Hand-over note after the visit to a laser-cutting job shop

The customer runs two laser cutters and repairs everything himself. Two men now drag steel sheet from the stack to the cutting bed. He wants a vacuum suction cup lifter that hangs from his hoist, so that one man can load alone. Other shops have asked for the same, and we plan on 200 a year.

- **Sheet:** 800 kg at most, up to 3,000 × 1,500 mm, with offcuts down to 1,250 × 1,000. It comes flat, oiled and dusty, and bowed by up to 20 mm.
- **Grip:** twice the rated load, as EN 13155 asks, on oiled sheet too.
- **Hoist:** 1 t, with a latch hook to DIN 15401. The lifter may weigh 150 kg and take up 1 m between hook and sheet.
- **Supply:** one 230 V socket to GB 1002. If power fails, the sheet must stay up for five minutes and an alarm must sound.
- **Pace:** sixty lifts a day, each ready to rise within 10 s of touching the sheet.
- **Handling:** the man steers with both hands from outside the edge of the widest sheet, with grip and release close by. He changes to another sheet size in five minutes, with one key at most.
- **Parking:** on the floor, in a bay of 2.5 × 1.8 m.
- **Repair:** his own fitter changes a worn cup in ten minutes with hand keys, and reaches whatever clogs or blows without taking the lifter off the hook.
- **Price:** about 3,500 dollars ex works.

Our shop welds steel frames and sheet-metal housings. Two welders are free for this job, and there are 10,000 dollars for special tooling.

## Design

**What 800 kg of oiled sheet asks**

The largest sheet weighs 35 kg per millimetre of thickness (3.0 × 1.5 × 7.85), so 800 kg is 22 mm plate. Twice its weight is 15.7 kN. With an estimated 122 kg of lifter, the hook carries 9.0 kN.

Four pads would each need 3.9 kN, or 267 mm of sealed diameter at −70 kPa, and would leave more sheet unsupported. Eight need 1.96 kN each, or 189 mm. Eight also let me shut off the outer four for offcuts.

On oil, a thin lip can slip inward and lose area, by my estimate 30 % of it. The load is also uneven: I estimate 1,180 N on each inner pad, and twice that asks for 337 cm² at −70 kPa. A 230 mm pad would keep 281 cm², only 1.7 times the load. I therefore make the pad 260 mm, sealing at 256 mm. It encloses 515 cm², of which 361 cm² should still pull after slipping. A solid heel under the steel insert and twelve ribs limit how far the rubber is drawn in.

**One beam, four sliding crossbars**

A fixed grid of pads would hang over the edge of small sheet. Motors on the slides would cost too much for a setting changed by hand. So four crossbars slide along one beam, and two pads slide along each crossbar.

The beam is 80 × 80 × 4 tube, 2,050 mm long. A longer one would hold a 3 m sheet nearer its ends, but would crowd the parking bay. The crossbars are 50 × 50 × 4 tube, 1,100 mm long.

With every row as far out as it goes, the outer pads pull 687 mm beyond the bridge posts and the inner pads 427 mm. At 1.96 kN a row that is 2.18 kN m, and on a section modulus of 28 cm³ about 80 N/mm², against a yield of 235. A crossbar with 1,180 N on its outermost pad sees 0.55 kN m on 10 cm³, or 55 N/mm².

Sleeves and sliders are short pieces of the next larger tube, with 2.2 mm of play in all. Rollers or machined guides would run more freely, but the price does not allow them. Each sleeve has an M10 star knob. A hand gives it about 4 N m, which presses with 2 kN. Two rubbing faces at a friction of 0.15 then hold 600 N. A loaded row hanging 5° out of level needs about 200 N. Each pad slider has an M10 screw for an 8 mm key.

**The beam is also the tank**

Without stored vacuum, a power cut would soon drop the sheet. A separate tank adds weight, welds and a place to mount it. The capped beam already holds 10.6 litres (72 × 72 × 2,044 mm).

The price of that choice is that every weld that closes the beam must be airtight and no screw may pass through its wall. The stop screws therefore sit in blind bosses and the handle in thick tapped pads. A side port and a drain let it be flushed.

The pump runs between −74 and −80 kPa. At −74 kPa, opening the tank to about 2.3 litres of air in pads and hoses leaves some −61 kPa. A 60 L/min pump needs roughly 5 s more to reach −70 kPa, where the lamp allows a lift.

**Room under the hook for the pump**

A lug straight on the beam would save height but take the place of the pump box. A bridge 620 mm long and 350 mm high puts the lug above the box instead. Its eye is 60 × 80 mm in 12 mm plate. Beside the eye, two rims of 25 × 12 mm carry 9.0 kN at 15 N/mm².

**Pads that find a bowed sheet**

On rigid stems, some pads would miss a sheet bowed by 20 mm. Each stem therefore slides 27 mm in two lined bushes. Ten coils of 2.5 mm wire give 4.6 N/mm. Pressed in by 24 mm, eight springs carry 0.9 kN, close to the frame's weight above them. In a lift the stem's head lands on the upper bush, so no spring carries sheet.

Below, a 30 mm ball swivels 12° each way in a steel hub. An acetal seat with an O-ring keeps the joint out of the vacuum.

**Steering from outside the sheet**

Grips on the crossbars would end 550 mm from the middle, inside a sheet edge at 750 mm. Two rails of 40 × 20 × 2 tube put the grips at 897 mm. A downward push of 300 N on the grips bends the rails at about 60 N/mm². The hand slide valve sits between the rails, just inside the grips.

**Processes for 200 a year**

Tube is sawn, plate laser-cut and round parts turned, so the frame needs only jigs. Sleeves and sliders are broached inside, which removes the tube's seam and sets the play. The tooling money goes into these broaches and one mould for 1,600 nitrile pads, each vulcanised round a steel plate. Frame and box are powder-coated after welding.

Pump, valves, switches, bushes, fittings, knobs and electrical devices are bought.

**Hoses that follow the slides, and the wiring**

The main vacuum tube is 10 mm. A five-turn spiral under the beam feeds each inner crossbar and opens as the bar slides. Bows under the crossbars give the pads their slack. A coiled cord brings the mains.

A small battery keeps the alarm alive. A vacuum switch bridges the on-off switch, so that switch cannot turn off pump and alarm while the pads grip. The red stop switch still stops the pump, and the alarm then sounds.

**Assembly and service**

The frame is welded, tapped, flushed, leak-tested, coated and oiled inside. Each swivel is built up, and its stem screwed in from above through the slider. Sliders go onto the crossbars and crossbars onto the beam. The wired box is screwed to its tray, then handle and hoses follow.

After six screws the box cover lifts 18 mm and slides out under the bridge, away from the handle. Filters, breaker, fuse and battery then lie open. A pad comes off downward with four M6 screws, and its hose stays on.

**Check against the brief**

- **Sheet sizes:** met for reach. A 3 m sheet runs at least 503 mm past the outer pads' centres at each end, so the sag of thin sheet is to be tested. The inner four pads cover 1,044 × 707 mm at their closest, with the outer four shut off and 400 kg at most. Larger sheet than 3,000 × 1,500 is outside the rating.
- **Twice the load:** not yet shown, even on flat sheet. At −70 kPa the full seals pull 28.8 kN, 3.7 times the load. With slipped lips I estimate 20.2 kN, or 2.6 times. That is 2.5 kN a pad, 2.1 times the 1,180 N on an inner one: 7 % to spare, on two estimates. The inner pads' share is to be worked out from the stiffness of plate and frame. A pull test on oil and dust must show at least 337 cm² still pulling (2 × 1,180 N at 70 kPa), or the pad must grow. An overloaded lip should stretch and pass load on, and a load test must show it.
- **Bow of 20 mm:** the pads reach it, with 27 mm of stem travel, but twice the load is missed on a stiff bowed plate. How such a plate shares its weight among them is to be tested, since no spring evens out the load in a lift. If four bear it all, each carries 1.96 kN, and a slipped pad pulls only 1.3 times that. A strong spring under each stem's head must keep every pad's share within 1,180 N, with the bush still there to catch the head if it breaks; its rate is to be worked out, and it costs height.
- **Hoist:** the mass of 122 kg, against 150 kg allowed, is an estimate, so the first lifter will be weighed. With the sheet it puts 922 kg on the 1 t hoist. Hook to sheet is 0.8 m of the 1 m allowed, met as drawn. The eye is made for the latch hook.
- **Supply:** met, 230 V and about 220 W, through one 10 A plug to GB 1002 that could pass 2.3 kW.
- **Five minutes without power:** to be tested. From −70 kPa to the −33 kPa that an inner pad then needs, all leaks together may pass 0.9 L/min of free air.
- **Alarm:** provided for, to be tested.
- **Ten seconds:** to be tested; about 5 s by calculation.
- **Sixty lifts a day:** the stresses are moderate, but the life of the welds where the posts meet the beam is still to be tested.
- **Steering:** met, with the grips' centre line 147 mm outside the widest sheet.
- **Five-minute change:** one key is enough; the time is to be tested.
- **Parking:** met, 2,254 × 1,594 mm with everything slid out, in a bay of 2,500 × 1,800 mm.
- **Repair:** access is met; the ten minutes for a pad are to be tested, and so is how soon dust clogs screens and filters.
- **Price and tooling:** not costed, so neither the 3,500 dollars a lifter nor the 10,000 for tooling is shown. Stock tube, hand-set slides and the beam as tank serve them. Before release I need quotes for the bought parts, mould and broaches, and the welding hours, as two welders must keep up with about four lifters a week.

Three weak spots remain. All pads share one vacuum circuit, so one torn lip drains the rest. Only the outer pads can be shut off. And one movement of the valve sleeve releases the sheet, guarded only by a detent, which must be judged against EN 13155 before sale. So safe holding is missed, both for a torn lip and for a slip of the hand.

Each pad's hose needs a valve that shuts when its lip tears; how the other seven hold, and how the lamp shows it, is to be tested. Such a valve can also shut on the rush of air as the pads are emptied, and the lamp would then read the hoses and not the pads. Its closing flow and the place where the lamp's vacuum is sensed are therefore to be worked out. The sleeve needs a latch that a second movement frees; whether a sheet can still be released by mistake is to be tested. The latch can drop into the 10 mm that the sleeve leaves free behind it when it grips; its shape, spring and mounting are to be worked out.

The springs under the stem heads, the hose valves and the latch are not in the model that follows, and each holds up its release.

design.py (build123d, millimetres) builds the pieces and their assembly, and ends with product, the parts list, where each made piece names the folder of its shop programs. Its other words: bodies: what moves as one, the first standing still; joins: how the copies of a body hold; joints: a tree, each at 0 in the pose drawn; stops: copies that meet at the end of a range; springs: their two ends; cables: drawn only; order: each copy with the way it comes from, and how far; show: about six seconds of the product at work; stands: false if it is held, hung or bolted down; mounted: what a wall, door or bench holds; carries: the load of its use; yearly: how many are made in a year; spec: the ratings, loads, sizes and flows of such a product; drives: what moves each axis; tools: tool points with their payload. Part 1 of 3:

FILE: design.py
"""Eight-pad vacuum sheet lifter for loading laser cutters: mains version, 800 kg, for sheet up to 3000 x 1500."""
from math import atan2, cos, degrees, pi, radians, sin, sqrt, tan

from build123d import *


# Main beam, which is also the vacuum reservoir
BEAM, BEAM_WALL, BEAM_R, BEAM_L = 80, 4, 6, 2050
CAP_T, THIN_PLATE, THICK_PLATE = 3, 6, 12
BEAM_TUBE_L = BEAM_L - 2 * CAP_T
PORT_Z, DRAIN_Y, TANK_Y = -17, -230, 110  # a flushing port in the side
PORT_BOSS_D, PORT_BOSS_H, BOSS_HOLE, BOSS_PLAY = 26, 8, 20, 0.2
STOP_BOSS_H, BEAM_STOP_Y, STOP_M, STOP_HEAD, STOP_THREAD = 18, 1000, 6, 10, 10
G14, G14_PITCH, G14_DRILL = 13.16, 1.337, 11.8  # G1/4 to ISO 228
G38, G38_PITCH, G38_DRILL = 16.66, 1.337, 15.25  # G3/8 to ISO 228

# Bridge and lifting lug
BRIDGE_L, BRIDGE_H, VENT_D = 620, 350, 5
GUSSET_L, GUSSET_H, GUSSET_NOSE = 60, 40, 6
LUG_PLATE_W, LUG_PLATE_L, PLATE_R = 56, 320, 5
LUG_FOOT, LUG_HEEL, LUG_H = 300, 8, 190
EYE_W, EYE_H, EYE_RIM = 60, 80, 25  # for a 1 to 2 t latch hook to DIN 15401, or a 2 t shackle to EN 13889 (48 inside)
LUG_R, EYE_Z = EYE_W / 2 + EYE_RIM, LUG_H - EYE_RIM - EYE_H / 2

# Crossbars and their sleeves
ROWS = (-920, -360, 360, 920)
BAR, BAR_WALL, BAR_R, BAR_L, BAR_Z = 50, 4, 5, 1100, 152
BAR_TUBE_L = BAR_L - 2 * CAP_T
SLEEVE, SLEEVE_WALL, SLEEVE_R, SLEEVE_L = 90, 4, 7, 80
BAR_STOPS, BAR_STOP_Y, BAR_STOP_M, BAR_STOP_HEAD = (195, 535), 13, 4, 7
TIE_X, TIE_W, TIE_T = 175, 4.8, 1.2
TEE_ARM, TEE_DROP, TEE_EAR, TEE_EAR_H = 24, 9.5, 11, 15
BRACKET_L, BRACKET_W, BRACKET_X, SENSE_TEE_X, FRAME_EARTH = 130, 40, -35, -75, (-85, -10)
CLAMP_M, CLAMP_PITCH, CLAMP_L = 10, 1.5, 20
NUT_AF, NUT_H, NUT_PILOT = 17, 8, 12.5  # DIN 929 M10
KNOB_D, KNOB_H, KNOB_HUB_D, KNOB_HUB_H = 45, 13, 21, 11
SLIDE_PLAY = 2.2  # sleeves and sliders are stock tube, sized inside to clear a coated bar that is 1% over (EN 10219)
SEATING = SLIDE_PLAY / 2 - 0.05  # clamped, a sleeve or slider lies on its upper wall and on the wall opposite its screw
SLEEVE_Z = BAR_Z + BAR / 2 + SLEEVE / 2
BEAM_Z = SLEEVE_Z + SEATING
BEAM_TOP = BEAM_Z + BEAM / 2
BRIDGE_TOP = BEAM_TOP + BRIDGE_H

# Pad sliders, guides and stems
PAD_X = 465
SLIDER, SLIDER_WALL, SLIDER_R, SLIDER_L = 60, 4, 7, 50
GUIDE_D, GUIDE_L, GUIDE_BORE = 26, 64, 17
BUSH_BORE, BUSH_L, BUSH_FLANGE_D, BUSH_FLANGE = 15, 17, 23, 1
STEM_D, STEM_AF, STEM_HEAD = BUSH_BORE - 0.07, 24, 10
STEM_M, STEM_PITCH, STEM_CORE, STEM_THREAD, RELIEF_D, RELIEF_L, CENTRE_D = 12, 1.75, 10.2, 20, 9.4, 4, 4
STEM_DROP, STEM_RISE = 22, 5
STEM_Y = SLIDER / 2 + GUIDE_D / 2 - SEATING
BUSH_LOW, BUSH_HIGH = BAR_Z - GUIDE_L / 2 - BUSH_FLANGE, BAR_Z + GUIDE_L / 2 + BUSH_FLANGE
STUD_TOP = BUSH_LOW - STEM_RISE
STEM_L = BUSH_HIGH + STEM_DROP - STUD_TOP

# Swivel hub; heights are above the pad's lip
HUB_D, HUB_Z, HUB_TOP, HUB_RIM_D, HUB_RIM_H, BOSS_D, BOSS_TOP = 68, 30, 54, 75, 3, 44, 73
BALL_D, BALL_Z, BALL_PLAY, BALL_FLAT = 30, 58, 0.2, 14.5
MOUTH_D, MOUTH_FLARE, SWIVEL = 24, 31, 12
NECK_D, NECK_R, COLLAR_D, COLLAR_AF, COLLAR_Z, COLLAR_H, STUD_D, STUD_THREAD = 14, 1.1, 23, 19, 74, 3, 17, 23
SPIGOT_D, HUB_PCD, HUB_M, HUB_THREAD, HUB_SCREW_L = 58, 44, 6, 12, 16
HUB_SCREW_ANGLES = (55, 135, 225, 305)  # uneven, so that a pad goes on only with its screen under the airway
HUB_PORT_Z, HUB_PORT_THREAD, HUB_PORT_DEPTH, AIRWAY_D, AIRWAY_DEPTH = 40, 10, 12.5, 7, 13
SEAT_TOP, SEAT_CONE, SEAT_PLAY, GROOVE_Z, GROOVE_W, GROOVE_D, RING_CORD = 46.5, 70, 0.15, 33, 3.3, 26, 2.5
SPRING_D, SPRING_WIRE, SPRING_COILS, SPRING_FREE = 23, 2.5, 10, 66
SPRING_Z = COLLAR_Z + COLLAR_H
SPRING_L = BUSH_LOW - SPRING_Z
OUTER_YAW, INNER_YAW = 35, 5
SHUT_OFF_L, SHUT_OFF_NECK, SHUT_OFF_SPINDLE = 35, 5.5, 19  # the neck keeps the valve's hexagon 2 outside the hub's rim

# Suction pad, of nitrile at 70 Shore A
PAD_D, PAD_TOP_D, PAD_STEP_D, PAD_STEP_Z, LIP_ROOT_Z, LIP_T, LIP_LAND = 260, 180, 196, 17, 13, 2, 2
PAD_PLATE_D, PAD_PLATE_Z, PAD_ROOF, PAD_HOLLOW_D, LIP_UNDER_Z = 170, 20, 16, 92, 7
LIP_HEEL_D = 100  # the lip runs on under the plate as a solid heel, which keeps it from being drawn inward
RIBS, RIB_W, RIB_Z, RIB_FROM, RIB_TO = 12, 8, 3, 38, 85  # they land before the lip's heel
BEAD_D, BEAD_W, BEAD_H, SCREEN_D, SINK_D, HUB_CLEAR = 64, 2.4, 0.9, 10, 13.6, 6.6
PAD_PLATE_TOP = PAD_PLATE_Z + THIN_PLATE
# The lip encloses 515 cm2, of which 361 pull if it slips on oiled sheet: 3.6 and 2.5 kN at the -70 kPa from which the lamp allows a lift.
# An overloaded lip stretches and passes load on, so that the eight pads share an 800 kg sheet of 3000 x 1500; larger sheet is outside the rating.
PAD_RATING = 100  # kg, with a safety factor of 2 on oiled sheet

# Handle; stations are measured along the rails from their flanges
RAIL_H, RAIL_W, RAIL_WALL, RAIL_R, RAIL_L, RAIL_Y, RAIL_Z, HANDLE_RISE = 40, 20, 2, 3, 900, 155, 205, 8
FLANGE_W, FLANGE_H, FLANGE_T, FLANGE_Y, FLANGE_Z = 64, 72, 8, 168, 214
HANDLE_PAD_H, HANDLE_BOLT_Y, HANDLE_BOLT_Z, HANDLE_BOLT_PITCH, HANDLE_M, HANDLE_CLEAR = 60, 185, 218, 36, 8, 9
RUNG_AT, GRIP_AT, RAIL_TIES = 620, 845, (150, 320, 465, 645)
GRIP_BAR_D, GRIP_BAR_WALL, GRIP_BAR_L = 20, 2, 584
GRIP_D, GRIP_L, GRIP_END, GRIP_RING_D, GRIP_RING_L = 32, 125, 3, 36, 8
SOCKET_D, SOCKET_L = 24, 32
VALVE_HEX, VALVE_BARREL, VALVE_END, VALVE_SLEEVE_D, VALVE_SLEEVE_L, VALVE_STROKE = 20, 20, 8, 42, 56, 10
VALVE_L = VALVE_HEX + VALVE_STROKE + VALVE_SLEEVE_L + VALVE_END
WASHER_T = 1.6  # ISO 7089 M8
RUNG_L = 2 * RAIL_Y - RAIL_W

# Pump box; heights are above its underside
BOX_X, BOX_Y, BOX_H, SHEET, BEND_R, BOX_GAP = 334, 330, 195, 1.5, 2, 0.2
TRAY_X, TRAY_H, TRAY_R, TRAY_SCREW_X, TRAY_SCREW_Z = 220, 50, 3, 82, 34
TRAY_END, TRAY_FOOT_Y, EAR_SLOT, FOOT_SLOT = 160, 135, 9, 11  # the far side of the box is screwed down through slots
TRAY_EAR = BOX_Y / 2 + CAP_T
COVER_LIP, COVER_SEAM, COVER_LIFT, PANEL_FLANGE, PANEL_INSET = 16, 0.5, 18, 12, 5
PANEL_H = BOX_H - COVER_LIP - COVER_SEAM
RIM_W, LIP_H, NOTCH, LID_SCREW_X, LID_SCREW_Y, LIP_SCREW_Y, LIP_SCREW_Z = 18, 20, 7, 150, 154, 110, 12
VENTS, VENT_X, VENT_L, VENT_W, VENT_Z, VENT_PITCH = 9, 28, 100, 4, 56, 10.5
GLAND_AT, OUTLET_AT = (-103, 90), (-55, 158)
BUTTONS, BUTTON_Z, BUTTON_HOLE = (48, -12, -72, -132), 72, 22.5  # 22 mm devices to IEC 60947-5-1
DISPLAY_AT, DISPLAY_HOLE, BOW_PITCH = (-72, 130), 31, 128
CLINCH_M4, CLINCH_M6, CLEAR_M4, COVER_CLEAR, TRAY_CLEAR = 5.4, 8.7, 4.5, 5, 7
BOX_Z = BEAM_TOP + CAP_T
FLOOR = BOX_Z + SHEET

# Inside the box
PUMP_AT, PUMP_FEET, MOUNT_D, MOUNT_H, PUMP_FOOT_T, PUMP_PORT = (90, -40), (108, 90), 15, 15, 3, (85, 118)
MANIFOLD_AT, MANIFOLD_L, MANIFOLD_W, MANIFOLD_H, MANIFOLD_PITCH = (72, 105), 148, 40, 30, 30
MANIFOLD_STUDS, MANIFOLD_STUD_Y, GALLERY_Y, GALLERY_Z, GALLERY_L, PORT_THREAD, PORT_DEPTH = 90, -13, 5, 11, 137, 10, 16
TANK_BULKHEAD, SENSE_BULKHEAD = (-135, TANK_Y), (-135, 76)
DIN_AT, DIN_L, DIN_STUDS, DIN_W, DIN_H = (-55, -55), 180, 110, 35, 7.5  # top-hat rail to EN 60715
DEVICE_ROW = (-128, -102, -80, -56, -24, 1, 18)  # terminals, breaker, contactor, mains relay, supply, fuse, grip switch
BATTERY_AT, BATTERY, STRAP_W, STRAP_FOOT, STRAP_STUDS = (-65, 80), (97, 43, 52), 25, 18, 70
STRAP_ARM, STRAP_TAB, FOAM_GAP, BATTERY_POLES = 16, 16, 4, (77, 15)
EARTH_AT, OUTER_EARTH, COVER_EARTH = (10, -135), (-135, -40), (-140, 80)
HOSE_D, SENSE_D, CORD_D, WIRE_D, FITTING_L = 10, 6, 6, 2.5, 17

UP = (Align.CENTER, Align.CENTER, Align.MIN)
DOWN = (Align.CENTER, Align.CENTER, Align.MAX)


def half_section(*corners):
    """The half section of a round piece, as (radius, height) corners."""
    with BuildSketch(Plane.XZ) as section:
        with BuildLine():
            Polyline(*corners, close=True)
        make_face()
    return section.sketch


def tube_section(plane, width, height, wall, radius):
    with BuildSketch(plane) as section:
        RectangleRounded(width, height, radius)
        RectangleRounded(width - 2 * wall, height - 2 * wall, radius - wall, mode=Mode.SUBTRACT)
    return section.sketch


def channel_section(plane, width, height, wall, radius):
    """A bent U that stands on the plane's origin; radius is the inside one."""
    with BuildSketch(plane) as section:
        with Locations((0, height)):
            RectangleRounded(width, 2 * height, radius + wall)
            RectangleRounded(width - 2 * wall, 2 * (height - wall), radius, mode=Mode.SUBTRACT)
            Rectangle(width, height, align=(Align.CENTER, Align.MIN), mode=Mode.SUBTRACT)
    return section.sketch


def hexagon(across_flats, z=0):
    with BuildSketch(Plane.XY.offset(z)) as outline:
        RegularPolygon(across_flats / 2, 6, major_radius=False)
    return outline.sketch


def drilled(diameter, depth):
    """The half section of a blind hole that goes down from z = 0 and ends in a 118 degree point."""
    return half_section((0, 0), (diameter / 2, 0), (diameter / 2, -depth), (0, -depth - diameter / 2 / tan(radians(59))))


def tapped(major, thread, core, depth):
    """The same for a blind thread, drawn at its major diameter, over its deeper core hole."""
    return half_section((0, 0), (major / 2, 0), (major / 2, -thread), (core / 2, -thread), (core / 2, -depth), (0, -depth - core / 2 / tan(radians(59))))


# ---------------------------------------------------------------- frame

def make_main_beam():
    with BuildPart() as beam:
        extrude(tube_section(Plane.XZ, BEAM, BEAM, BEAM_WALL, BEAM_R), BEAM_TUBE_L / 2, both=True)
        with Locations(Location((BEAM / 2, DRAIN_Y, PORT_Z), (0, 90, 0)), Location((-BEAM / 2, TANK_Y, PORT_Z), (0, -90, 0))):
            Hole(BOSS_HOLE / 2, BEAM_WALL)
        with Locations(*[(0, y, -BEAM / 2) for y in (-BEAM_STOP_Y, DRAIN_Y, BEAM_STOP_Y)]):
            Hole(BOSS_HOLE / 2, BEAM_WALL)
    return beam.part


def end_cap(width, height, radius):
    with BuildPart() as cap:
        with BuildSketch():
            RectangleRounded(width, height, radius)
        extrude(amount=CAP_T)
    return cap.part


def make_beam_cap():
    return end_cap(BEAM, BEAM, BEAM_R)


def make_port_boss():
    spigot, r = (BOSS_HOLE - BOSS_PLAY) / 2, PORT_BOSS_D / 2
    with BuildPart() as boss:
        revolve(half_section((0, -BEAM_WALL), (spigot - 0.5, -BEAM_WALL), (spigot, 0.5 - BEAM_WALL), (spigot, 0), (r, 0), (r, PORT_BOSS_H - 0.5), (r - 0.5, PORT_BOSS_H), (0, PORT_BOSS_H)))
        Hole(G14 / 2)
    return boss.part


def make_stop_boss():
    """Blind, so that the stop screw leaves the reservoir shut"""
    r = (BOSS_HOLE - BOSS_PLAY) / 2
    with BuildPart() as boss:
        revolve(half_section((0, -STOP_BOSS_H), (r, -STOP_BOSS_H), (r, -1), (r - 1, 0), (0, 0)))
        revolve(tapped(STOP_M, STOP_THREAD, STOP_M - 1, STOP_THREAD + 3), mode=Mode.SUBTRACT)
    return boss.part


def make_bridge_post():
    """Square at the foot, mitred at the head; the long side is +y."""
    with BuildPart() as post:
        extrude(tube_section(Plane.XY, BEAM, BEAM, BEAM_WALL, BEAM_R), BRIDGE_H + BEAM_WALL)
        split(bisect_by=Plane((0, 0, BRIDGE_H - BEAM / 2), z_dir=(0, -1, 1)), keep=Keep.BOTTOM)
    return post.part


def make_bridge_top():
    with BuildPart() as top:
        extrude(tube_section(Plane.XZ, BEAM, BEAM, BEAM_WALL, BEAM_R), BRIDGE_L / 2 + BEAM_WALL, both=True)
        for end in (-1, 1):
            split(bisect_by=Plane((0, end * (BRIDGE_L - BEAM) / 2, 0), z_dir=(0, end, -1)), keep=Keep.BOTTOM)
        with Locations((0, 0, -BEAM / 2)):
            Hole(VENT_D / 2, BEAM_WALL)  # vents the bridge while it is welded
    return top.part


def make_gusset():
    with BuildPart() as gusset:
        with BuildSketch():
            Polygon((GUSSET_NOSE, 0), (GUSSET_L, 0), (GUSSET_L, GUSSET_NOSE), (GUSSET_NOSE, GUSSET_H), (0, GUSSET_H), (0, GUSSET_NOSE), align=None)
        extrude(amount=THIN_PLATE)
    return gusset.part


def make_lug_plate():
    with BuildPart() as plate:
        with BuildSketch():
            RectangleRounded(LUG_PLATE_W, LUG_PLATE_L, PLATE_R)
        extrude(amount=THIN_PLATE)
    return plate.part


def make_lug():
    rise = LUG_H - LUG_R - LUG_HEEL
    reach = sqrt((LUG_FOOT / 2) ** 2 + rise ** 2)
    flank = atan2(rise, LUG_FOOT / 2) + atan2(LUG_R, sqrt(reach ** 2 - LUG_R ** 2))
    x, y = LUG_R * sin(flank), LUG_H - LUG_R + LUG_R * cos(flank)
    with BuildPart() as lug:
        with BuildSketch():
            with BuildLine():
                Polyline((-x, y), (-LUG_FOOT / 2, LUG_HEEL), (-LUG_FOOT / 2, 0), (LUG_FOOT / 2, 0), (LUG_FOOT / 2, LUG_HEEL), (x, y))
                ThreePointArc((x, y), (0, LUG_H), (-x, y))
            make_face()
            with Locations((0, EYE_Z)):
                SlotOverall(EYE_H, EYE_W, rotation=90, mode=Mode.SUBTRACT)
        extrude(amount=THICK_PLATE)
    return lug.part


def make_box_tray():
    """An angle: the box is drawn against its one ear, so that the box's width needs no fit."""
    with BuildPart() as tray:
        extrude(channel_section(Plane.YZ, 2 * TRAY_EAR, TRAY_H, CAP_T, TRAY_R), TRAY_X / 2, both=True)
        split(bisect_by=Plane.ZX.offset(TRAY_END), keep=Keep.BOTTOM)
        with BuildSketch(Plane.XZ), Locations((0, CAP_T + TRAY_SCREW_Z)), GridLocations(2 * TRAY_SCREW_X, 0, 2, 1):
            SlotOverall(EAR_SLOT, TRAY_CLEAR, rotation=90)
        extrude(amount=TRAY_EAR, mode=Mode.SUBTRACT)
        with BuildSketch(), Locations((0, TRAY_FOOT_Y)), GridLocations(2 * TRAY_SCREW_X, 0, 2, 1):
            SlotOverall(FOOT_SLOT, TRAY_CLEAR, rotation=90)
        extrude(amount=CAP_T, mode=Mode.SUBTRACT)
    return tray.part


def make_handle_pad():
    with BuildPart() as pad:
        with BuildSketch():
            RectangleRounded(FLANGE_W, HANDLE_PAD_H, PLATE_R)
        extrude(amount=THICK_PLATE)
        with Locations((HANDLE_BOLT_Y - FLANGE_Y, 0)), GridLocations(0, HANDLE_BOLT_PITCH, 1, 2):
            Hole(HANDLE_M / 2)
    return pad.part


BRACKET_HOLES = [(-TEE_EAR, TEE_EAR), (SENSE_TEE_X + TEE_EAR, TEE_EAR), FRAME_EARTH]


def make_tee_bracket():
    """Carries the two tees under the middle of the beam, and the frame's earth screw"""
    with BuildPart() as bracket:
        with BuildSketch(), Locations((BRACKET_X, 0)):
            RectangleRounded(BRACKET_L, BRACKET_W, PLATE_R)
        extrude(amount=THIN_PLATE)
        with Locations(*BRACKET_HOLES):
            Hole(4 / 2)
    return bracket.part


# ---------------------------------------------------------------- crossbars and sliders

def make_beam_sleeve():
    with BuildPart() as sleeve:
        extrude(tube_section(Plane.XZ, SLEEVE, SLEEVE, (SLEEVE - BEAM - SLIDE_PLAY) / 2, SLEEVE_R), SLEEVE_L / 2, both=True)
        with Locations(Plane.YZ.offset(SLEEVE / 2)):
            Hole(NUT_PILOT / 2, SLEEVE_WALL)
    return sleeve.part


def make_crossbar():
    with BuildPart() as bar:
        extrude(tube_section(Plane.YZ, BAR, BAR, BAR_WALL, BAR_R), BAR_TUBE_L / 2, both=True)
        with Locations(*[(side * x, BAR_STOP_Y, -BAR / 2) for x in BAR_STOPS for side in (-1, 1)]):
            Hole(BAR_STOP_M / 2, BAR_WALL)
        with Locations((TEE_EAR, TEE_EAR, -BAR / 2)):
            Hole(4 / 2, BAR_WALL)  # for the hose tee
    return bar.part


def make_crossbar_cap():
    return end_cap(BAR, BAR, BAR_R)


def make_pad_slider():
    """Its wall bears the clamp screw up to 8 N m."""
    with BuildPart() as slider:
        extrude(tube_section(Plane.YZ, SLIDER, SLIDER, (SLIDER - BAR - SLIDE_PLAY) / 2, SLIDER_R), SLIDER_L / 2, both=True)
        with Locations(Plane.ZX.offset(SLIDER / 2)):
            Hole(NUT_PILOT / 2, SLIDER_WALL)
    return slider.part


def make_guide():
    with BuildPart() as guide:
        Cylinder(GUIDE_D / 2, GUIDE_L)
        Hole(GUIDE_BORE / 2)
        chamfer(guide.edges().filter_by(GeomType.CIRCLE), 0.5)
    return guide.part


# ---------------------------------------------------------------- stem, swivel and pad

def make_stem():
    """z = 0 is the shoulder that seats on the ball stud."""
    r, thread, relief, top = STEM_D / 2, STEM_M / 2, RELIEF_D / 2, STEM_L + STEM_HEAD
    corner = STEM_AF / sqrt(3) + 0.2
    with BuildPart() as stem:
        extrude(hexagon(STEM_AF, -STEM_THREAD), STEM_THREAD + top)
        revolve(half_section((0, -STEM_THREAD), (thread - 1.2, -STEM_THREAD), (thread, 1.2 - STEM_THREAD), (thread, -RELIEF_L), (relief, -RELIEF_L), (relief, 0), (r - 0.3, 0), (r, 0.3),
                             (r, STEM_L), (corner, STEM_L), (corner, top - (corner - STEM_AF / 2 + 0.5) * tan(radians(30))), (STEM_AF / 2 - 0.5, top), (0, top)), mode=Mode.INTERSECT)
        with Locations((0, 0, -STEM_THREAD)):
            Cone(CENTRE_D / 2, 0, CENTRE_D / 2 / tan(radians(30)), align=UP, mode=Mode.SUBTRACT)  # centre hole
    return stem.part


def make_ball_stud():
    """z = 0 is the ball's centre. The collar seats the spring, ends the swivel and takes a thin spanner; the top face ends the stem's rise."""
    collar, top, r = COLLAR_Z - BALL_Z, STUD_TOP - BALL_Z, STUD_D / 2
    with BuildPart() as stud:
        Sphere(BALL_D / 2)
        split(bisect_by=Plane.XY.offset(-BALL_FLAT))
        revolve(half_section((0, 0), (NECK_D / 2, 0), (NECK_D / 2, collar), (COLLAR_D / 2, collar), (COLLAR_D / 2, collar + COLLAR_H), (r, collar + COLLAR_H), (r, top - 0.3), (r - 0.3, top), (0, top)))
        fillet(stud.edges().filter_by(GeomType.CIRCLE).filter_by(lambda edge: abs(edge.radius - NECK_D / 2) < 0.01), NECK_R)
        with Locations((0, 0, collar)), GridLocations(0, COLLAR_AF + COLLAR_D, 1, 2):
            Box(COLLAR_D, COLLAR_D, COLLAR_H, align=UP, mode=Mode.SUBTRACT)
        revolve(Location((0, 0, top)) * tapped(STEM_M, STUD_THREAD, STEM_CORE, STUD_THREAD + 5), mode=Mode.SUBTRACT)
    return stud.part


SOCKET_R = (BALL_D + BALL_PLAY) / 2
MOUTH_Z = BALL_Z + sqrt(SOCKET_R ** 2 - (MOUTH_D / 2) ** 2)
FLARE_R = MOUTH_D / 2 + (BOSS_TOP - MOUTH_Z) * tan(radians(MOUTH_FLARE))
HUB_SCREWS = [(HUB_PCD / 2 * cos(radians(angle)), HUB_PCD / 2 * sin(radians(angle))) for angle in HUB_SCREW_ANGLES]


def make_hub():
    """The ball comes in from below. The side port looks along +x and drains the pad through the airway."""
    r, rim, boss, spigot = HUB_D / 2, HUB_RIM_D / 2, BOSS_D / 2, SPIGOT_D / 2
    with BuildPart() as hub:
        with BuildSketch(Plane.XZ):
            with BuildLine():
                Polyline((MOUTH_D / 2, MOUTH_Z), (FLARE_R, BOSS_TOP), (boss - 1, BOSS_TOP), (boss, BOSS_TOP - 1), (boss, HUB_TOP), (rim - 0.5, HUB_TOP), (rim, HUB_TOP - 0.5),
                         (rim, HUB_TOP - HUB_RIM_H + 0.5), (rim - 0.5, HUB_TOP - HUB_RIM_H), (r, HUB_TOP - HUB_RIM_H), (r, HUB_Z), (spigot, HUB_Z),
                         (spigot, PAD_PLATE_TOP + 0.5), (spigot - 0.5, PAD_PLATE_TOP), (SOCKET_R + 0.7, PAD_PLATE_TOP), (SOCKET_R, PAD_PLATE_TOP + 2), (SOCKET_R, BALL_Z))
                RadiusArc((SOCKET_R, BALL_Z), (MOUTH_D / 2, MOUTH_Z), -SOCKET_R)
            make_face()
        revolve()
        underside = Plane((0, 0, PAD_PLATE_TOP), x_dir=(1, 0, 0), z_dir=(0, 0, -1))
        for at in HUB_SCREWS:
            place = underside * Location(at)
            revolve(place * tapped(HUB_M, HUB_THREAD, HUB_M - 1, HUB_THREAD + 3), Axis(place.position, (0, 0, 1)), mode=Mode.SUBTRACT)
        revolve(underside * Location((HUB_PCD / 2, 0)) * drilled(AIRWAY_D, AIRWAY_DEPTH), Axis((HUB_PCD / 2, 0, 0), (0, 0, 1)), mode=Mode.SUBTRACT)
        revolve(Location((r, 0, HUB_PORT_Z), (0, 90, 0)) * tapped(G14, HUB_PORT_THREAD, G14_DRILL, HUB_PORT_DEPTH), Axis((0, 0, HUB_PORT_Z), (1, 0, 0)), mode=Mode.SUBTRACT)
    return hub.part


SEAT_R = SOCKET_R - 0.08
DISH_Z = BALL_Z - (BALL_D / 2 + SEAT_PLAY) / sin(radians(SEAT_CONE))
DISH_R = (SEAT_TOP - DISH_Z) * tan(radians(SEAT_CONE))


def make_ball_seat():
    """A conical dish under the ball; its O-ring keeps the swivel out of the vacuum"""
    low, high = GROOVE_Z - GROOVE_W / 2, GROOVE_Z + GROOVE_W / 2
    with BuildPart() as seat:
        revolve(half_section((0, PAD_PLATE_TOP), (SEAT_R, PAD_PLATE_TOP), (SEAT_R, low), (GROOVE_D / 2, low), (GROOVE_D / 2, high), (SEAT_R, high),
                             (SEAT_R, SEAT_TOP - 0.5), (SEAT_R - 0.5, SEAT_TOP), (DISH_R, SEAT_TOP), (0, DISH_Z)))
    return seat.part


def make_spring():
    with BuildPart() as spring:
        Cylinder(SPRING_D / 2, SPRING_L, align=UP)
        Hole(SPRING_D / 2 - SPRING_WIRE)
    return spring.part


def make_pad_plate():
    """Vulcanised into the pad; z = 0 is the side that faces the hub"""
    with BuildPart() as plate:
        Cylinder(PAD_PLATE_D / 2, THIN_PLATE, align=UP)
        with Locations((0, 0, THIN_PLATE)):
            with Locations(*HUB_SCREWS):
                CounterSinkHole(HUB_CLEAR / 2, SINK_D / 2, counter_sink_angle=90)
            with Locations((HUB_PCD / 2, 0)):
                Hole(SCREEN_D / 2)
    return plate.part


PAD_WINDOW_R = SPIGOT_D / 2 + 0.5
PAD_BACK = ((PAD_WINDOW_R, PAD_PLATE_TOP), (PAD_WINDOW_R + 0.2, HUB_Z), ((BEAD_D - BEAD_W) / 2, HUB_Z), (BEAD_D / 2 - 0.3, HUB_Z + BEAD_H), (BEAD_D / 2 + 0.3, HUB_Z + BEAD_H), ((BEAD_D + BEAD_W) / 2, HUB_Z),
            (PAD_TOP_D / 2 - 2, HUB_Z), (PAD_TOP_D / 2 - 0.3, HUB_Z - 1.5), (PAD_TOP_D / 2, PAD_STEP_Z + 1), (PAD_STEP_D / 2 - 2, PAD_STEP_Z), (PAD_STEP_D / 2, LIP_ROOT_Z), (PAD_D / 2 - 0.5, LIP_T), (PAD_D / 2, LIP_T / 2))
PAD_FACE = ((PAD_D / 2 - 0.2, 0), (PAD_D / 2 - LIP_LAND, 0), (LIP_HEEL_D / 2, LIP_UNDER_Z), (PAD_HOLLOW_D / 2, PAD_ROOF), (PAD_WINDOW_R + 1, PAD_ROOF), (PAD_WINDOW_R, PAD_PLATE_Z))


def make_pad():
    with BuildPart() as pad:
        revolve(half_section(*PAD_BACK, *PAD_FACE, (PAD_PLATE_D / 2, PAD_PLATE_Z), (PAD_PLATE_D / 2, PAD_PLATE_TOP)))
        with BuildSketch(Plane.XY.offset(PAD_ROOF)):  # ribs bear the sheet and lead the air inward
            with PolarLocations((RIB_FROM + RIB_TO) / 2, RIBS, 180 / RIBS):
                SlotOverall(RIB_TO - RIB_FROM, RIB_W)
        extrude(amount=RIB_Z - PAD_ROOF, taper=3)
    return pad.part


# ---------------------------------------------------------------- handle

def make_handle_rail():
    """Runs along -x from its mitred root."""
    with BuildPart() as rail:
        extrude(tube_section(Plane.YZ.offset(-RAIL_L), RAIL_W, RAIL_H, RAIL_WALL, RAIL_R), RAIL_L + RAIL_W)
        split(bisect_by=Plane((0, 0, 0), z_dir=(cos(radians(HANDLE_RISE)), 0, sin(radians(HANDLE_RISE)))), keep=Keep.BOTTOM)
        with Locations(Plane.XZ), Locations((-GRIP_AT, 0)):
            Hole((GRIP_BAR_D + BOSS_PLAY) / 2)
        with Locations((-RAIL_H, 0, -RAIL_H / 2)):
            Hole(VENT_D / 2, RAIL_WALL)  # weld vent
    return rail.part


def make_rail_cap():
    return end_cap(RAIL_H, RAIL_W, RAIL_R)


def make_handle_flange():
    with BuildPart() as flange:
        with BuildSketch():
            RectangleRounded(FLANGE_W, FLANGE_H, PLATE_R)
            with Locations((HANDLE_BOLT_Y - FLANGE_Y, HANDLE_BOLT_Z - FLANGE_Z)), GridLocations(0, HANDLE_BOLT_PITCH, 1, 2):
                Circle(HANDLE_CLEAR / 2, mode=Mode.SUBTRACT)
        extrude(amount=FLANGE_T)
    return flange.part


def make_rung():
    with BuildPart() as rung:
        extrude(tube_section(Plane.XZ, RAIL_W, RAIL_H, RAIL_WALL, RAIL_R), RUNG_L / 2, both=True)
        with Locations(Plane.YZ):
            Hole((SOCKET_D + BOSS_PLAY) / 2)
        with Locations((0, RAIL_H, -RAIL_H / 2)):
            Hole(VENT_D / 2, RAIL_WALL)  # weld vent
    return rung.part


def make_grip_bar():
    with BuildPart() as bar:
        Cylinder(GRIP_BAR_D / 2, GRIP_BAR_L)
        Hole(GRIP_BAR_D / 2 - GRIP_BAR_WALL)
    return bar.part


def make_valve_socket():
    with BuildPart() as socket:
        Cylinder(SOCKET_D / 2, SOCKET_L)
        chamfer(socket.edges().filter_by(GeomType.CIRCLE), 0.5)
        Hole(G38 / 2)
    return socket.part


# ---------------------------------------------------------------- pump box

def around(centre, pitch_x, pitch_y):
    """The corners of a hole pattern; a pitch of 0 gives a pair."""
    return sorted({(centre[0] + i * pitch_x / 2, centre[1] + j * pitch_y / 2) for i in (-1, 1) for j in (-1, 1)})


PUMP_STUDS = around(PUMP_AT, *PUMP_FEET)
BLOCK_STUDS = around((MANIFOLD_AT[0], MANIFOLD_AT[1] + MANIFOLD_STUD_Y), MANIFOLD_STUDS, 0)
SMALL_STUDS = around(DIN_AT, 0, DIN_STUDS) + around(BATTERY_AT, 0, STRAP_STUDS)
EAR_SCREWS, FOOT_SCREWS = around((0, TRAY_SCREW_Z), 2 * TRAY_SCREW_X, 0), around((0, TRAY_FOOT_Y), 2 * TRAY_SCREW_X, 0)
FLOOR_HOLES = [*[(at, 5) for at in PUMP_STUDS + BLOCK_STUDS], *[(at, 4) for at in (*SMALL_STUDS, EARTH_AT, OUTER_EARTH)], *[(at, CLINCH_M6) for at in FOOT_SCREWS],
               (TANK_BULKHEAD, 20.5), (SENSE_BULKHEAD, 14.5)]
NEAR_HOLES = [(GLAND_AT, 16.2), (OUTLET_AT, 20.5), *[(at, CLINCH_M6) for at in EAR_SCREWS]]
LID_SCREWS, BACK_SCREWS = around((0, 0), 2 * LID_SCREW_X, 2 * LID_SCREW_Y), around((0, LIP_SCREW_Z), 2 * LIP_SCREW_Y, 0)
BASE_X, BASE_H = BOX_X - 2 * SHEET, BOX_H - SHEET


def make_box_base():
    """Floor, both vented walls with their rims, and a lip at each open side."""
    with BuildPart() as base:
        with BuildSketch(Plane.YZ):
            with Locations((0, BASE_H / 2)):
                RectangleRounded(BOX_Y, BASE_H, BEND_R + SHEET)
                RectangleRounded(BOX_Y - 2 * SHEET, BASE_H - 2 * SHEET, BEND_R, mode=Mode.SUBTRACT)
            with Locations((0, BASE_H)):
                Rectangle(BOX_Y - 2 * RIM_W, RIM_W, mode=Mode.SUBTRACT)
        extrude(amount=BASE_X / 2 - BOX_GAP, both=True)
        with Locations((0, 0, 0), (0, 0, BASE_H)), GridLocations(BASE_X, 0, 2, 1):
            Box(2 * NOTCH, BOX_Y, 2 * NOTCH, mode=Mode.SUBTRACT)
        extrude(channel_section(Plane.XZ, BASE_X, LIP_H, SHEET, BEND_R), BOX_Y / 2 - NOTCH, both=True)
        with BuildSketch(Plane.XZ):
            with Locations(*[(VENT_X, VENT_Z + i * VENT_PITCH) for i in range(VENTS)]):
                SlotOverall(VENT_L, VENT_W)
        extrude(amount=BOX_Y, both=True, mode=Mode.SUBTRACT)
        for at, d in NEAR_HOLES:
            with Locations(Plane.XZ.offset(BOX_Y / 2)), Locations(at):
                Hole(d / 2, SHEET)
        for at, d in FLOOR_HOLES:
            with Locations(at):
                Hole(d / 2, SHEET)
        with Locations(Plane.XY.offset(BASE_H)), Locations(*LID_SCREWS):
            Hole(CLINCH_M4 / 2, SHEET)
        with Locations(Plane.YZ.offset(BASE_X / 2)), Locations(*BACK_SCREWS):
            Hole(CLINCH_M4 / 2, SHEET)
    return base.part


def make_box_panel():
    """The control panel (-x), welded to the base; a flange stiffens its free edge."""
    with BuildPart() as panel:
        extrude(channel_section(Plane((0, 0, PANEL_H), x_dir=(1, 0, 0), z_dir=(0, 1, 0)), BOX_X, PANEL_H, SHEET, BEND_R), BOX_Y / 2, both=True)
        split(bisect_by=Plane.YZ.offset(PANEL_FLANGE - BOX_X / 2), keep=Keep.BOTTOM)
        with Locations((0, 0, PANEL_H)), GridLocations(0, BOX_Y, 1, 2):
            Box(BOX_X, 2 * PANEL_INSET, BEND_R + SHEET, align=DOWN, mode=Mode.SUBTRACT)
        with BuildSketch(Plane.YZ):
            with Locations(*[(y, BUTTON_Z) for y in BUTTONS]):
                Circle(BUTTON_HOLE / 2)
            with Locations(DISPLAY_AT):
                RectangleRounded(DISPLAY_HOLE, DISPLAY_HOLE, 1)
        extrude(amount=-BOX_X, mode=Mode.SUBTRACT)
    return panel.part


def make_box_cover():
    """Top and back, with a lip over the panel. It lifts by that lip and slides out under the bridge, toward +x."""
    with BuildPart() as cover:
        extrude(channel_section(Plane((0, 0, BOX_H), x_dir=(1, 0, 0), z_dir=(0, 1, 0)), BOX_X, BOX_H, SHEET, BEND_R), BOX_Y / 2, both=True)
        with Locations((-BOX_X / 2, 0, 0)):
            Box(BOX_X, BOX_Y, BOX_H - COVER_LIP, align=UP, mode=Mode.SUBTRACT)
        with Locations(Plane.XY.offset(BOX_H)), Locations(*LID_SCREWS, *around((0, 0), 0, BOW_PITCH)):
            Hole(COVER_CLEAR / 2, SHEET)
        with Locations(Plane.YZ.offset(BOX_X / 2)):
            with Locations(*BACK_SCREWS):
                Hole(COVER_CLEAR / 2, SHEET)
            with Locations(COVER_EARTH):
                Hole(4 / 2, SHEET)
    return cover.part


STRAP_SPAN, STRAP_REACH, STRAP_H = BATTERY[1] + 2 * SHEET + 1, BATTERY[0] + 2 * SHEET + 1, BATTERY[2] + FOAM_GAP + SHEET


def make_battery_strap():
    """A hat section over the alarm battery, with a tab down each of its ends"""
    with BuildPart() as strap:
        extrude(channel_section(Plane((0, 0, STRAP_H), x_dir=(0, 1, 0), z_dir=(-1, 0, 0)), STRAP_SPAN, STRAP_H - BEND_R - SHEET, SHEET, BEND_R), STRAP_W / 2, both=True)
        with BuildSketch(Plane.YZ):
            with Locations((STRAP_SPAN / 2 - SHEET + STRAP_FOOT + SHEET, STRAP_H / 2)):
                RectangleRounded(2 * (STRAP_FOOT + SHEET), STRAP_H, BEND_R + SHEET)
                RectangleRounded(2 * STRAP_FOOT, STRAP_H - 2 * SHEET, BEND_R, mode=Mode.SUBTRACT)
            Rectangle(STRAP_SPAN + 2 * STRAP_FOOT, 2 * (BEND_R + SHEET), mode=Mode.INTERSECT)
            mirror(about=Plane.YZ)
        extrude(amount=STRAP_W / 2, both=True)
        extrude(channel_section(Plane((0, 0, STRAP_H), x_dir=(1, 0, 0), z_dir=(0, 1, 0)), STRAP_REACH, STRAP_TAB, SHEET, BEND_R), STRAP_ARM / 2, both=True)
        with GridLocations(0, STRAP_STUDS, 1, 2):
            Hole(CLEAR_M4 / 2, SHEET)
    return strap.part


MANIFOLD_PORTS = [(i - 2) * MANIFOLD_PITCH for i in range(5)]


def make_manifold():
    """Five ports on one gallery, for reservoir filter, pad filter, pump switch, check valve and low vacuum switch"""
    with BuildPart() as block:
        Box(MANIFOLD_L, MANIFOLD_W, MANIFOLD_H, align=UP)
        revolve(Location((-MANIFOLD_L / 2, GALLERY_Y, GALLERY_Z), (0, -90, 0)) * tapped(G14, PORT_THREAD - 2, G14_DRILL, GALLERY_L), Axis((0, GALLERY_Y, GALLERY_Z), (1, 0, 0)), mode=Mode.SUBTRACT)
        for x in MANIFOLD_PORTS:
            revolve(Location((x, GALLERY_Y, MANIFOLD_H)) * tapped(G14, PORT_THREAD, G14_DRILL, PORT_DEPTH), Axis((x, GALLERY_Y, 0), (0, 0, 1)), mode=Mode.SUBTRACT)
        with Locations((0, MANIFOLD_STUD_Y)), GridLocations(MANIFOLD_STUDS, 0, 2, 1):
            Hole(5.5 / 2)
    return block.part


# ---------------------------------------------------------------- bought fasteners

def socket_screw(d, length, head, key):
    """ISO 4762."""
    with BuildPart() as screw:
        revolve(half_section((0, -length), (d / 2 - 0.6, -length), (d / 2, 0.6 - length), (d / 2, 0), (head / 2, 0), (head / 2, 0.9 * d), (head / 2 - 0.09 * d, d), (0, d)))
        extrude(hexagon(key, d), -0.55 * d, mode=Mode.SUBTRACT)
    return screw.part


def button_screw(d, length, head, key):
    """ISO 7380."""
    high = 0.55 * d
    with BuildPart() as screw:
        with BuildSketch(Plane.XZ):
            with BuildLine():
                Polyline((0.36 * d, high), (0, high), (0, -length), (d / 2 - 0.5, -length), (d / 2, 0.5 - length), (d / 2, 0), (head / 2, 0), (head / 2, 0.15 * high))
                RadiusArc((head / 2, 0.15 * high), (0.36 * d, high), -d)
            make_face()
        revolve()
        extrude(hexagon(key, high), -0.6 * high, mode=Mode.SUBTRACT)
    return screw.part


def make_tray_screw():
    """ISO 7380-2 M6 x 12: its flange covers the tray's slots."""
    with BuildPart() as screw:
        with Locations((0, 0, 0.6)):
            add(button_screw(6, 12.6, 10, 4))
        Cylinder(13.6 / 2, 1.2, align=UP)
    return screw.part


def make_pad_screw():
    """ISO 10642."""
    r, head = HUB_M / 2, 1.12 * HUB_M
    with BuildPart() as screw:
        revolve(half_section((0, -HUB_SCREW_L), (r - 0.6, -HUB_SCREW_L), (r, 0.6 - HUB_SCREW_L), (r, r - head), (head, 0), (0, 0)))
        extrude(hexagon(4), -2.6, mode=Mode.SUBTRACT)
    return screw.part


def ring(bore, outside, height):
    with BuildPart() as piece:
        Cylinder(outside / 2, height, align=UP)
        Hole(bore / 2)
    return piece.part


def nut(d, across_flats, height, collar=0):
    with BuildPart() as piece:
        extrude(hexagon(across_flats), height)
        if collar:
            Cylinder(0.46 * across_flats, height + collar, align=UP)
        Hole(d / 2)
    return piece.part


def make_weld_nut():
    with BuildPart() as piece:
        extrude(hexagon(NUT_AF), NUT_H)
        Cylinder(NUT_PILOT / 2 - 0.1, 1.2, align=DOWN)
        Hole(CLAMP_M / 2)
    return piece.part


def clinch_nut(d, shank, outside, height):
    with BuildPart() as piece:
        Cylinder(outside / 2, height, align=UP)
        Cylinder(shank / 2, 0.9, align=DOWN)
        Hole(d / 2)
    return piece.part


def clinch_stud(d, length):
    with BuildPart() as piece:
        Cylinder(d / 2, length, align=UP)
        chamfer(piece.edges().sort_by(Axis.Z)[-1], 0.5)
    return piece.part


def make_star_knob():
    with BuildPart() as knob:
        with BuildSketch(Plane.XY.offset(KNOB_HUB_H)) as star:
            Circle(KNOB_D / 2)
            with PolarLocations(KNOB_D / 2 + 2, 7):
                Circle(6.5, mode=Mode.SUBTRACT)
            fillet(star.vertices(), 2.5)
        extrude(amount=KNOB_H)
        fillet(knob.faces().sort_by(Axis.Z)[-1].edges(), 2)
        Cylinder(KNOB_HUB_D / 2, KNOB_HUB_H, align=UP)
        Cylinder(CLAMP_M / 2, CLAMP_L, align=DOWN)
    return knob.part


def make_bush():
    with BuildPart() as bush:
        Cylinder(BUSH_FLANGE_D / 2, BUSH_FLANGE, align=UP)
        Cylinder(GUIDE_BORE / 2 + 0.025, BUSH_L - BUSH_FLANGE, align=DOWN)
        Hole(BUSH_BORE / 2)
    return bush.part


def make_seat_ring():
    with BuildPart() as seal:
        Torus((GROOVE_D + RING_CORD) / 2, RING_CORD / 2)
    return seal.part


def cable_tie(width, height, radius):
    """Round a tube along x and the hose that lies on its +z side."""
    with BuildPart() as tie:
        with BuildSketch(Plane.YZ):
            for grow, mode in ((TIE_T, Mode.ADD), (0, Mode.SUBTRACT)):
                r, shoulder = HOSE_D / 2 + 0.3 + grow, (width / 2 - radius, height / 2 - radius)
                away = Vector(shoulder[0], shoulder[1] - (height + HOSE_D) / 2)
                lean = atan2(-away.Y, away.X) + atan2(r - radius - grow, sqrt(away.length ** 2 - (r - radius - grow) ** 2))
                top = (r * sin(lean), (height + HOSE_D) / 2 + r * cos(lean))
                low = (shoulder[0] + (radius + grow) * sin(lean), shoulder[1] + (radius + grow) * cos(lean))
                RectangleRounded(width + 2 * grow, height + 2 * grow, radius + grow, mode=mode)
                Polygon((-low[0], low[1]), (-shoulder[0], shoulder[1]), shoulder, low, top, (-top[0], top[1]), align=None, mode=mode)
                with Locations((0, (height + HOSE_D) / 2)):
                    Circle(r, mode=mode)
        extrude(amount=TIE_W / 2, both=True)
        with Locations((0, width / 2 + 2.5, -height / 4)):
            Box(TIE_W + 2, 4.6, 6)
    return tie.part


# ---------------------------------------------------------------- bought vacuum parts; threads point to -z

def fitting(thread, across_flats):
    """Straight push-in fitting for 10 mm tube."""
    with BuildPart() as piece:
        extrude(hexagon(across_flats, 1), 7)
        revolve(half_section((0, -8), (thread / 2, -8), (thread / 2, 1), (8, 1), (8, FITTING_L - 3), (6.5, FITTING_L - 3), (6.5, FITTING_L - 1.5), (8, FITTING_L - 1.5), (8, FITTING_L), (0, FITTING_L)))
        Hole(7 / 2)
        with Locations((0, 0, FITTING_L)):
            Hole(HOSE_D / 2, 12)
    return piece.part


def make_plug():
    with BuildPart() as piece:
        extrude(hexagon(17), 7)
        Cylinder(G14 / 2, 6, align=DOWN)
    return piece.part


def branch(arms):
    """Push-in union with a mounting ear; arms are (angle about z, tube size)."""
    with BuildPart() as union:
        Sphere(8)
        with Locations((TEE_EAR / 2 + 2, TEE_EAR / 2 + 2, 0)):
            Box(TEE_EAR - 4, TEE_EAR - 4, 3)
        with Locations((TEE_EAR, TEE_EAR, TEE_DROP)):
            Cylinder(4.2, TEE_EAR_H, align=DOWN)
            Hole(4.3 / 2)
        for angle, d in arms:
            with Locations(Plane.YZ.rotated((0, 0, angle))):
                Cylinder(d / 2 + 2, TEE_ARM, align=UP)
                with Locations((0, 0, TEE_ARM)):
                    Cylinder(d / 2 + 4, 8, align=DOWN)
        for angle, d in arms:
            with Locations(Plane.YZ.rotated((0, 0, angle))):
                Cylinder(d / 2 - 1.5, TEE_ARM, align=UP, mode=Mode.SUBTRACT)
                with Locations((0, 0, TEE_ARM)):
                    Hole(d / 2, 12)
    return union.part


def bulkhead(tube, thread, across_flats):
    """Push-in bulkhead union; its hexagon bears on the outside of the wall."""
    with BuildPart() as piece:
        extrude(hexagon(across_flats), 5)
        Cylinder(tube / 2 + 3, FITTING_L - 3, align=UP)
        Cylinder(thread / 2, FITTING_L - 3, align=DOWN)
        Hole(tube / 2)
    return piece.part


def make_shut_off_valve():
    """Mini ball valve; its spindle looks along +y. The taper thread (R1/4 to ISO 7) seals with the lever set upright."""
    with BuildPart() as valve:
        extrude(hexagon(19, SHUT_OFF_NECK), SHUT_OFF_L - SHUT_OFF_NECK)
        with Locations((0, 0, SHUT_OFF_NECK)):
            Cylinder(G14 / 2, SHUT_OFF_NECK + 8, align=DOWN)
        with Locations(Plane.ZX), Locations((SHUT_OFF_SPINDLE, 0)):
            Cylinder(3, 18, align=UP)
            with Locations((0, 0, 18)):
                Cylinder(4, 2, align=DOWN)
        Hole(7 / 2)
        with Locations((0, 0, SHUT_OFF_L)):
            Hole(G14 / 2, 10)
    return valve.part


def make_shut_off_lever():
    with BuildPart() as lever:
        Cylinder(7, 11, align=UP)
        with BuildSketch(Plane.XY.offset(3)):
            with Locations((7, 0)):
                SlotOverall(28, 7)
        extrude(amount=12)
        Hole(3.05, 8.5)
        with Locations((0, 0, 6.35)):
            Cylinder(4.05, 2.15, align=UP, mode=Mode.SUBTRACT)
    return lever.part


def make_slide_valve():
    with BuildPart() as valve:
        Cylinder(G38 / 2, 10, align=DOWN)
        extrude(hexagon(24), VALVE_HEX)
        Cylinder(VALVE_BARREL / 2, VALVE_L, align=UP)
        extrude(hexagon(24, VALVE_L - VALVE_END), VALVE_END)
        Hole(9 / 2)
        with Locations((0, 0, VALVE_L)):
            Hole(G38 / 2, 10)
    return valve.part


def make_valve_sleeve():
    r, long, bore = VALVE_SLEEVE_D / 2, VALVE_SLEEVE_L, VALVE_BARREL / 2 + 0.03
    with BuildPart() as sleeve:
        revolve(half_section((bore, 0), (r - 3, 0), (r, 3), (r, 10), (r - 2, 13), (r - 2, long - 13), (r, long - 10), (r, long - 3), (r - 3, long), (bore, long)))
    return sleeve.part


def make_inlet_screen():
    with BuildPart() as screen:
        Cylinder(SCREEN_D / 2 + 0.02, 4, align=UP)
        with Locations((0, 0, 4)):
            Hole(SCREEN_D / 2 - 0.6, 3.5)
        with GridLocations(2.2, 2.2, 3, 3):
            Box(1.8, 1.8, 2, mode=Mode.SUBTRACT)
    return screen.part


CHECK_L, FILTER_L, SWITCH_L = 52, 70, 48


def make_check_valve():
    with BuildPart() as valve:
        revolve(half_section((0, -8), (G14 / 2, -8), (G14 / 2, 1), (8, 1), (8, CHECK_L), (0, CHECK_L)))
        extrude(hexagon(19, 1), 34)
        Hole(7 / 2)
        with Locations((0, 0, CHECK_L)):
            Hole(HOSE_D / 2, 12)
    return valve.part


def make_filter():
    with BuildPart() as housing:
        revolve(half_section((0, -8), (G14 / 2, -8), (G14 / 2, 1), (8, 1), (8, 8), (14, 10), (14, 16), (13, 16), (13, 48), (14, 48), (14, 54), (8, 57), (8, FILTER_L), (0, FILTER_L)))
        extrude(hexagon(19, 1), 7)
        Hole(7 / 2)
        with Locations((0, 0, FILTER_L)):
            Hole(HOSE_D / 2, 12)
    return housing.part


def vacuum_switch():
    with BuildPart() as switch:
        revolve(half_section((0, -8), (G14 / 2, -8), (G14 / 2, 1), (11, 1), (11, SWITCH_L - 8), (0, SWITCH_L - 8)))
        extrude(hexagon(24, 1), 14)
        with Locations((0, 0, SWITCH_L)), GridLocations(0, 12, 1, 2):
            Box(6.3, 0.8, 8, align=DOWN)
    return switch.part


PUMP_AXIS_Z, PUMP_TERMINALS, PUMP_SHAFT, FAN_D, FAN_Y = 52, (-52, 80), 12, 74, 78

def make_pump():
    """Twin-head oil-free piston pump; z = 0 is under its feet."""
    inlet_y, inlet_z = PUMP_PORT
    with BuildPart() as pump:
        with Locations(Plane.XZ), Locations((0, PUMP_AXIS_Z)):
            Cylinder(42, 90)
            with Locations((0, 0, -66), (0, 0, 66)):
                Cylinder(46, 42)
        with GridLocations(0, PUMP_FEET[1], 1, 2):
            Box(PUMP_FEET[0] + 16, 18, PUMP_FOOT_T, align=UP)
            Box(50, 18, 20, align=UP)
        with Locations((0, 0, 80)), GridLocations(0, 2 * inlet_y - 56, 1, 2):
            Cylinder(26, 30, align=UP)
            with Locations((0, 0, 26)):
                Box(58, 56, 24, align=UP)
                with Locations((0, 0, 24)), GridLocations(9, 0, 6, 1):
                    Box(3, 50, 5, align=UP)
        with Locations(Plane.XZ), Locations((0, inlet_z)), GridLocations(32, 0, 2, 1):
            Cylinder(6, 70)
        with Locations(Plane.XZ.offset(inlet_y)), Locations((0, inlet_z)):
            Cylinder(9, 18, align=UP)
        with Locations((*PUMP_TERMINALS[:1], 0, PUMP_TERMINALS[1])):
            Box(30, 50, 36, align=DOWN)
        with Locations(Plane.ZX.offset(inlet_y)), Locations((inlet_z, 0)):
            Hole(G14 / 2, 11)
        with GridLocations(*PUMP_FEET, 2, 2):
            Hole(5.5 / 2, PUMP_FOOT_T)
        with Locations(Plane.XZ), Locations((0, PUMP_AXIS_Z)):
            Hole(PUMP_SHAFT / 2 + 0.03)
            Cylinder(24.5, 62, mode=Mode.SUBTRACT)
            with Locations((0, 0, -FAN_Y - 2), (0, 0, FAN_Y + 2)):
                Cylinder(FAN_D / 2 + 2, 20, mode=Mode.SUBTRACT)
    return pump.part


def make_pump_rotor():
    """The motor's rotor, with a cooling fan on each end of its shaft."""
    with BuildPart() as rotor:
        Cylinder(PUMP_SHAFT / 2, 2 * FAN_Y)
        Cylinder(24, 60)
        with Locations((0, 0, -FAN_Y), (0, 0, FAN_Y)):
            Cylinder(12, 12)
            with PolarLocations(FAN_D / 4 + 4, 7):
                Box(FAN_D / 2 - 8, 1.5, 11, rotation=(30, 0, 0))
    return rotor.part


def make_pump_mount():
    with BuildPart() as mount:
        Cylinder(MOUNT_D / 2, MOUNT_H, align=UP)
        Cylinder(5 / 2, MOUNT_H + 11, align=UP)
        Hole(5 / 2, 8)
    return mount.part


# ---------------------------------------------------------------- bought electrical parts and handles

def make_din_rail():
    with BuildPart() as rail:
        with BuildSketch(Plane.XZ):
            Rectangle(27, DIN_H, align=(Align.CENTER, Align.MIN))
            with Locations((0, DIN_H - 0.5)):
                Rectangle(DIN_W, 1)
            with Locations((0, 1)):
                Rectangle(25, DIN_H, align=(Align.CENTER, Align.MIN), mode=Mode.SUBTRACT)
        extrude(amount=DIN_L / 2, both=True)
        with GridLocations(0, DIN_STUDS, 1, 2):
            Hole(CLEAR_M4 / 2)
    return rail.part


def rail_device(length, width, shoulder, height, poles):
    """A modular device; z = 0 is the face of the rail, under whose edges it clips. Terminals lie in both shoulders."""
    with BuildPart() as device:
        Box(length, width, shoulder, align=UP)
        Box(length / 2, width, height, align=UP)
        with BuildSketch(Plane.XZ):
            edge = DIN_W / 2
            Polygon((edge + 0.1, 0), (edge + 0.1, -1.05), (edge - 0.6, -1.05), (edge + 0.4, -4), (edge + 1.6, -4), (edge + 1.6, 0), align=None)
            mirror(about=Plane.YZ)
        extrude(amount=width / 2, both=True)
        with Locations((0, 0, shoulder)), GridLocations(0.75 * length, width / poles, 2, poles):
            Hole(2, 2)
    return device.part


TERMINALS, BREAKER, CONTACTOR, SUPPLY, FUSE = (56, 32, 34, 40, 4), (80, 18, 46, 68, 1), (80, 24, 46, 62, 2), (90, 40, 88, 96, 8), (62, 8, 42, 56, 1)
RELAY, GRIP_SWITCH, GRIP_PORTS = (80, 22.5, 46, 70, 5), (62, 24, 42, 60, 1), 16
DEVICE_DEPTH, DISPLAY_DEPTH = 38, 30


def make_grip_switch():
    """A diaphragm switch in the sense line, which runs through it."""
    with BuildPart() as switch:
        add(rail_device(*GRIP_SWITCH))
        with Locations((0, 0, GRIP_SWITCH[3])), GridLocations(GRIP_PORTS, 0, 2, 1):
            Hole(SENSE_D / 2, 10)
    return switch.part


def panel_device(head_h):
    """A 22 mm lamp, buzzer or switch; the panel's face is z = 0."""
    with BuildPart() as device:
        Cylinder(14.5, 4, align=UP)
        Cylinder(13, head_h, align=UP)
        fillet(device.edges().sort_by(Axis.Z)[-1], 2)
        Cylinder(11, DEVICE_DEPTH, align=DOWN)
        with Locations((0, 0, -DEVICE_DEPTH)), GridLocations(0, 12, 1, 2):
            Hole(2, 2)
    return device.part


def make_display():
    with BuildPart() as display:
        Box(DISPLAY_HOLE + 7, DISPLAY_HOLE + 7, 3, align=UP)
        Box(DISPLAY_HOLE - 0.8, DISPLAY_HOLE - 0.8, DISPLAY_DEPTH, align=DOWN)
        with Locations((0, 0, -SHEET - 0.05)), GridLocations(0, DISPLAY_HOLE - 1, 1, 2):
            Box(10, 2, 3, align=DOWN)
        with Locations((5, 0, 3)):
            Box(14, 26, 1, mode=Mode.SUBTRACT)
        with Locations((-10, 0, 3)), GridLocations(0, 9, 1, 3):
            Cylinder(2.5, 2)
        with Locations((8, 0, -DISPLAY_DEPTH)):
            Hole(SENSE_D / 2, 10)
    return display.part


def make_battery():
    with BuildPart() as battery:
        Box(*BATTERY, align=UP)
        fillet(battery.faces().sort_by(Axis.Z)[-1].edges(), 2)
        with Locations((0, BATTERY_POLES[1], BATTERY[2])), GridLocations(BATTERY_POLES[0], 0, 2, 1):
            Box(4.8, 0.8, 6, align=UP)
    return battery.part


def make_battery_foam():
    """6 thick when free, and drawn as the strap squeezes it"""
    with BuildPart() as foam:
        Box(STRAP_W, STRAP_W, FOAM_GAP, align=DOWN)
    return foam.part


def make_gland():
    with BuildPart() as gland:
        revolve(half_section((0, -8), (8, -8), (8, 0), (7.6, 0), (7.6, 5.5), (10.6, 5.5), (10.6, 19), (10, 20), (7.6, 25), (0, 25)))
        extrude(hexagon(19), 3.5)
        Hole(CORD_D / 2)
    return gland.part


PLUG_T, PLUG_L, PINS_Z = 18, 42, -24


def make_mains_plug():
    """Angled plug with three flat pins to GB 1002; the cord enters at z = 0."""
    with BuildPart() as plug:
        with BuildSketch():
            RectangleRounded(PLUG_T, 34, 5)
        extrude(amount=-PLUG_L)
        chamfer(plug.faces().sort_by(Axis.Z)[-1].edges(), 3)
        Hole(CORD_D / 2, PLUG_L - 10)
        with Locations(Plane((-PLUG_T / 2, 0, PINS_Z), x_dir=(0, 0, -1), z_dir=(-1, 0, 0))):
            with Locations((10.3, 0)):
                Box(6.4, 1.5, 21, align=UP)
            for side in (-1, 1):
                with Locations(Location((-7.9 / 2, side * 7.9 * sin(radians(60))), side * 30)):
                    Box(6.4, 1.5, 18, align=UP)
    return plug.part


def make_box_handle():
    with BuildPart() as bow:
        with BuildLine(Plane.YZ) as path:
            FilletPolyline((-BOW_PITCH / 2, 0), (-BOW_PITCH / 2, 30), (BOW_PITCH / 2, 30), (BOW_PITCH / 2, 0), radius=14)
        with BuildSketch(), Locations((0, -BOW_PITCH / 2)):
            Circle(4)
        sweep(path=path.line)
        with GridLocations(0, BOW_PITCH, 1, 2):
            Hole(4 / 2, 9)
    return bow.part


def make_grip():
    with BuildPart() as grip:
        Cylinder(GRIP_D / 2, GRIP_L, align=UP)
        Hole(GRIP_BAR_D / 2 - 0.3, GRIP_L - GRIP_END)
        for z in (0, GRIP_L - GRIP_RING_L):
            revolve(half_section((GRIP_D / 2 - 3, z), (GRIP_D / 2, z), (GRIP_D / 2, z + GRIP_RING_L), (GRIP_D / 2 - 3, z + GRIP_RING_L)), mode=Mode.SUBTRACT)
    return grip.part


# ---------------------------------------------------------------- places

def facing(at, z_dir, x_dir=None):
    """A place whose z axis looks along z_dir."""
    return Plane(at, x_dir=x_dir or ((0, 0, 1) if abs(z_dir[2]) < 0.5 else (1, 0, 0)), z_dir=z_dir).location


def sign(value):
    return 1 if value > 0 else -1


ENDS = (-1, 1)
PADS = [(side * PAD_X, y) for y in ROWS for side in ENDS]
OUTER = [i for i, (x, y) in enumerate(PADS) if y in (ROWS[0], ROWS[-1])]
bar_places = [Location((0, y, BAR_Z), (0, 0, 0 if y < 0 else 180)) for y in ROWS]
slider_places = [Location((x, y, BAR_Z), (0, 0, 0 if y < 0 else 180)) for x, y in PADS]
pad_places = [Location((x, y + sign(y) * STEM_Y, 0), (0, 0, degrees(atan2(sign(y) * sin(yaw := radians(OUTER_YAW if i in OUTER else INNER_YAW)), -sign(x) * cos(yaw))))) for i, (x, y) in enumerate(PADS)]
port_places = [place * facing((HUB_D / 2, 0, HUB_PORT_Z), (1, 0, 0), (0, 1, 0)) for place in pad_places]
fitting_places = [place * Location((0, 0, SHUT_OFF_L if i in OUTER else 0)) for i, place in enumerate(port_places)]
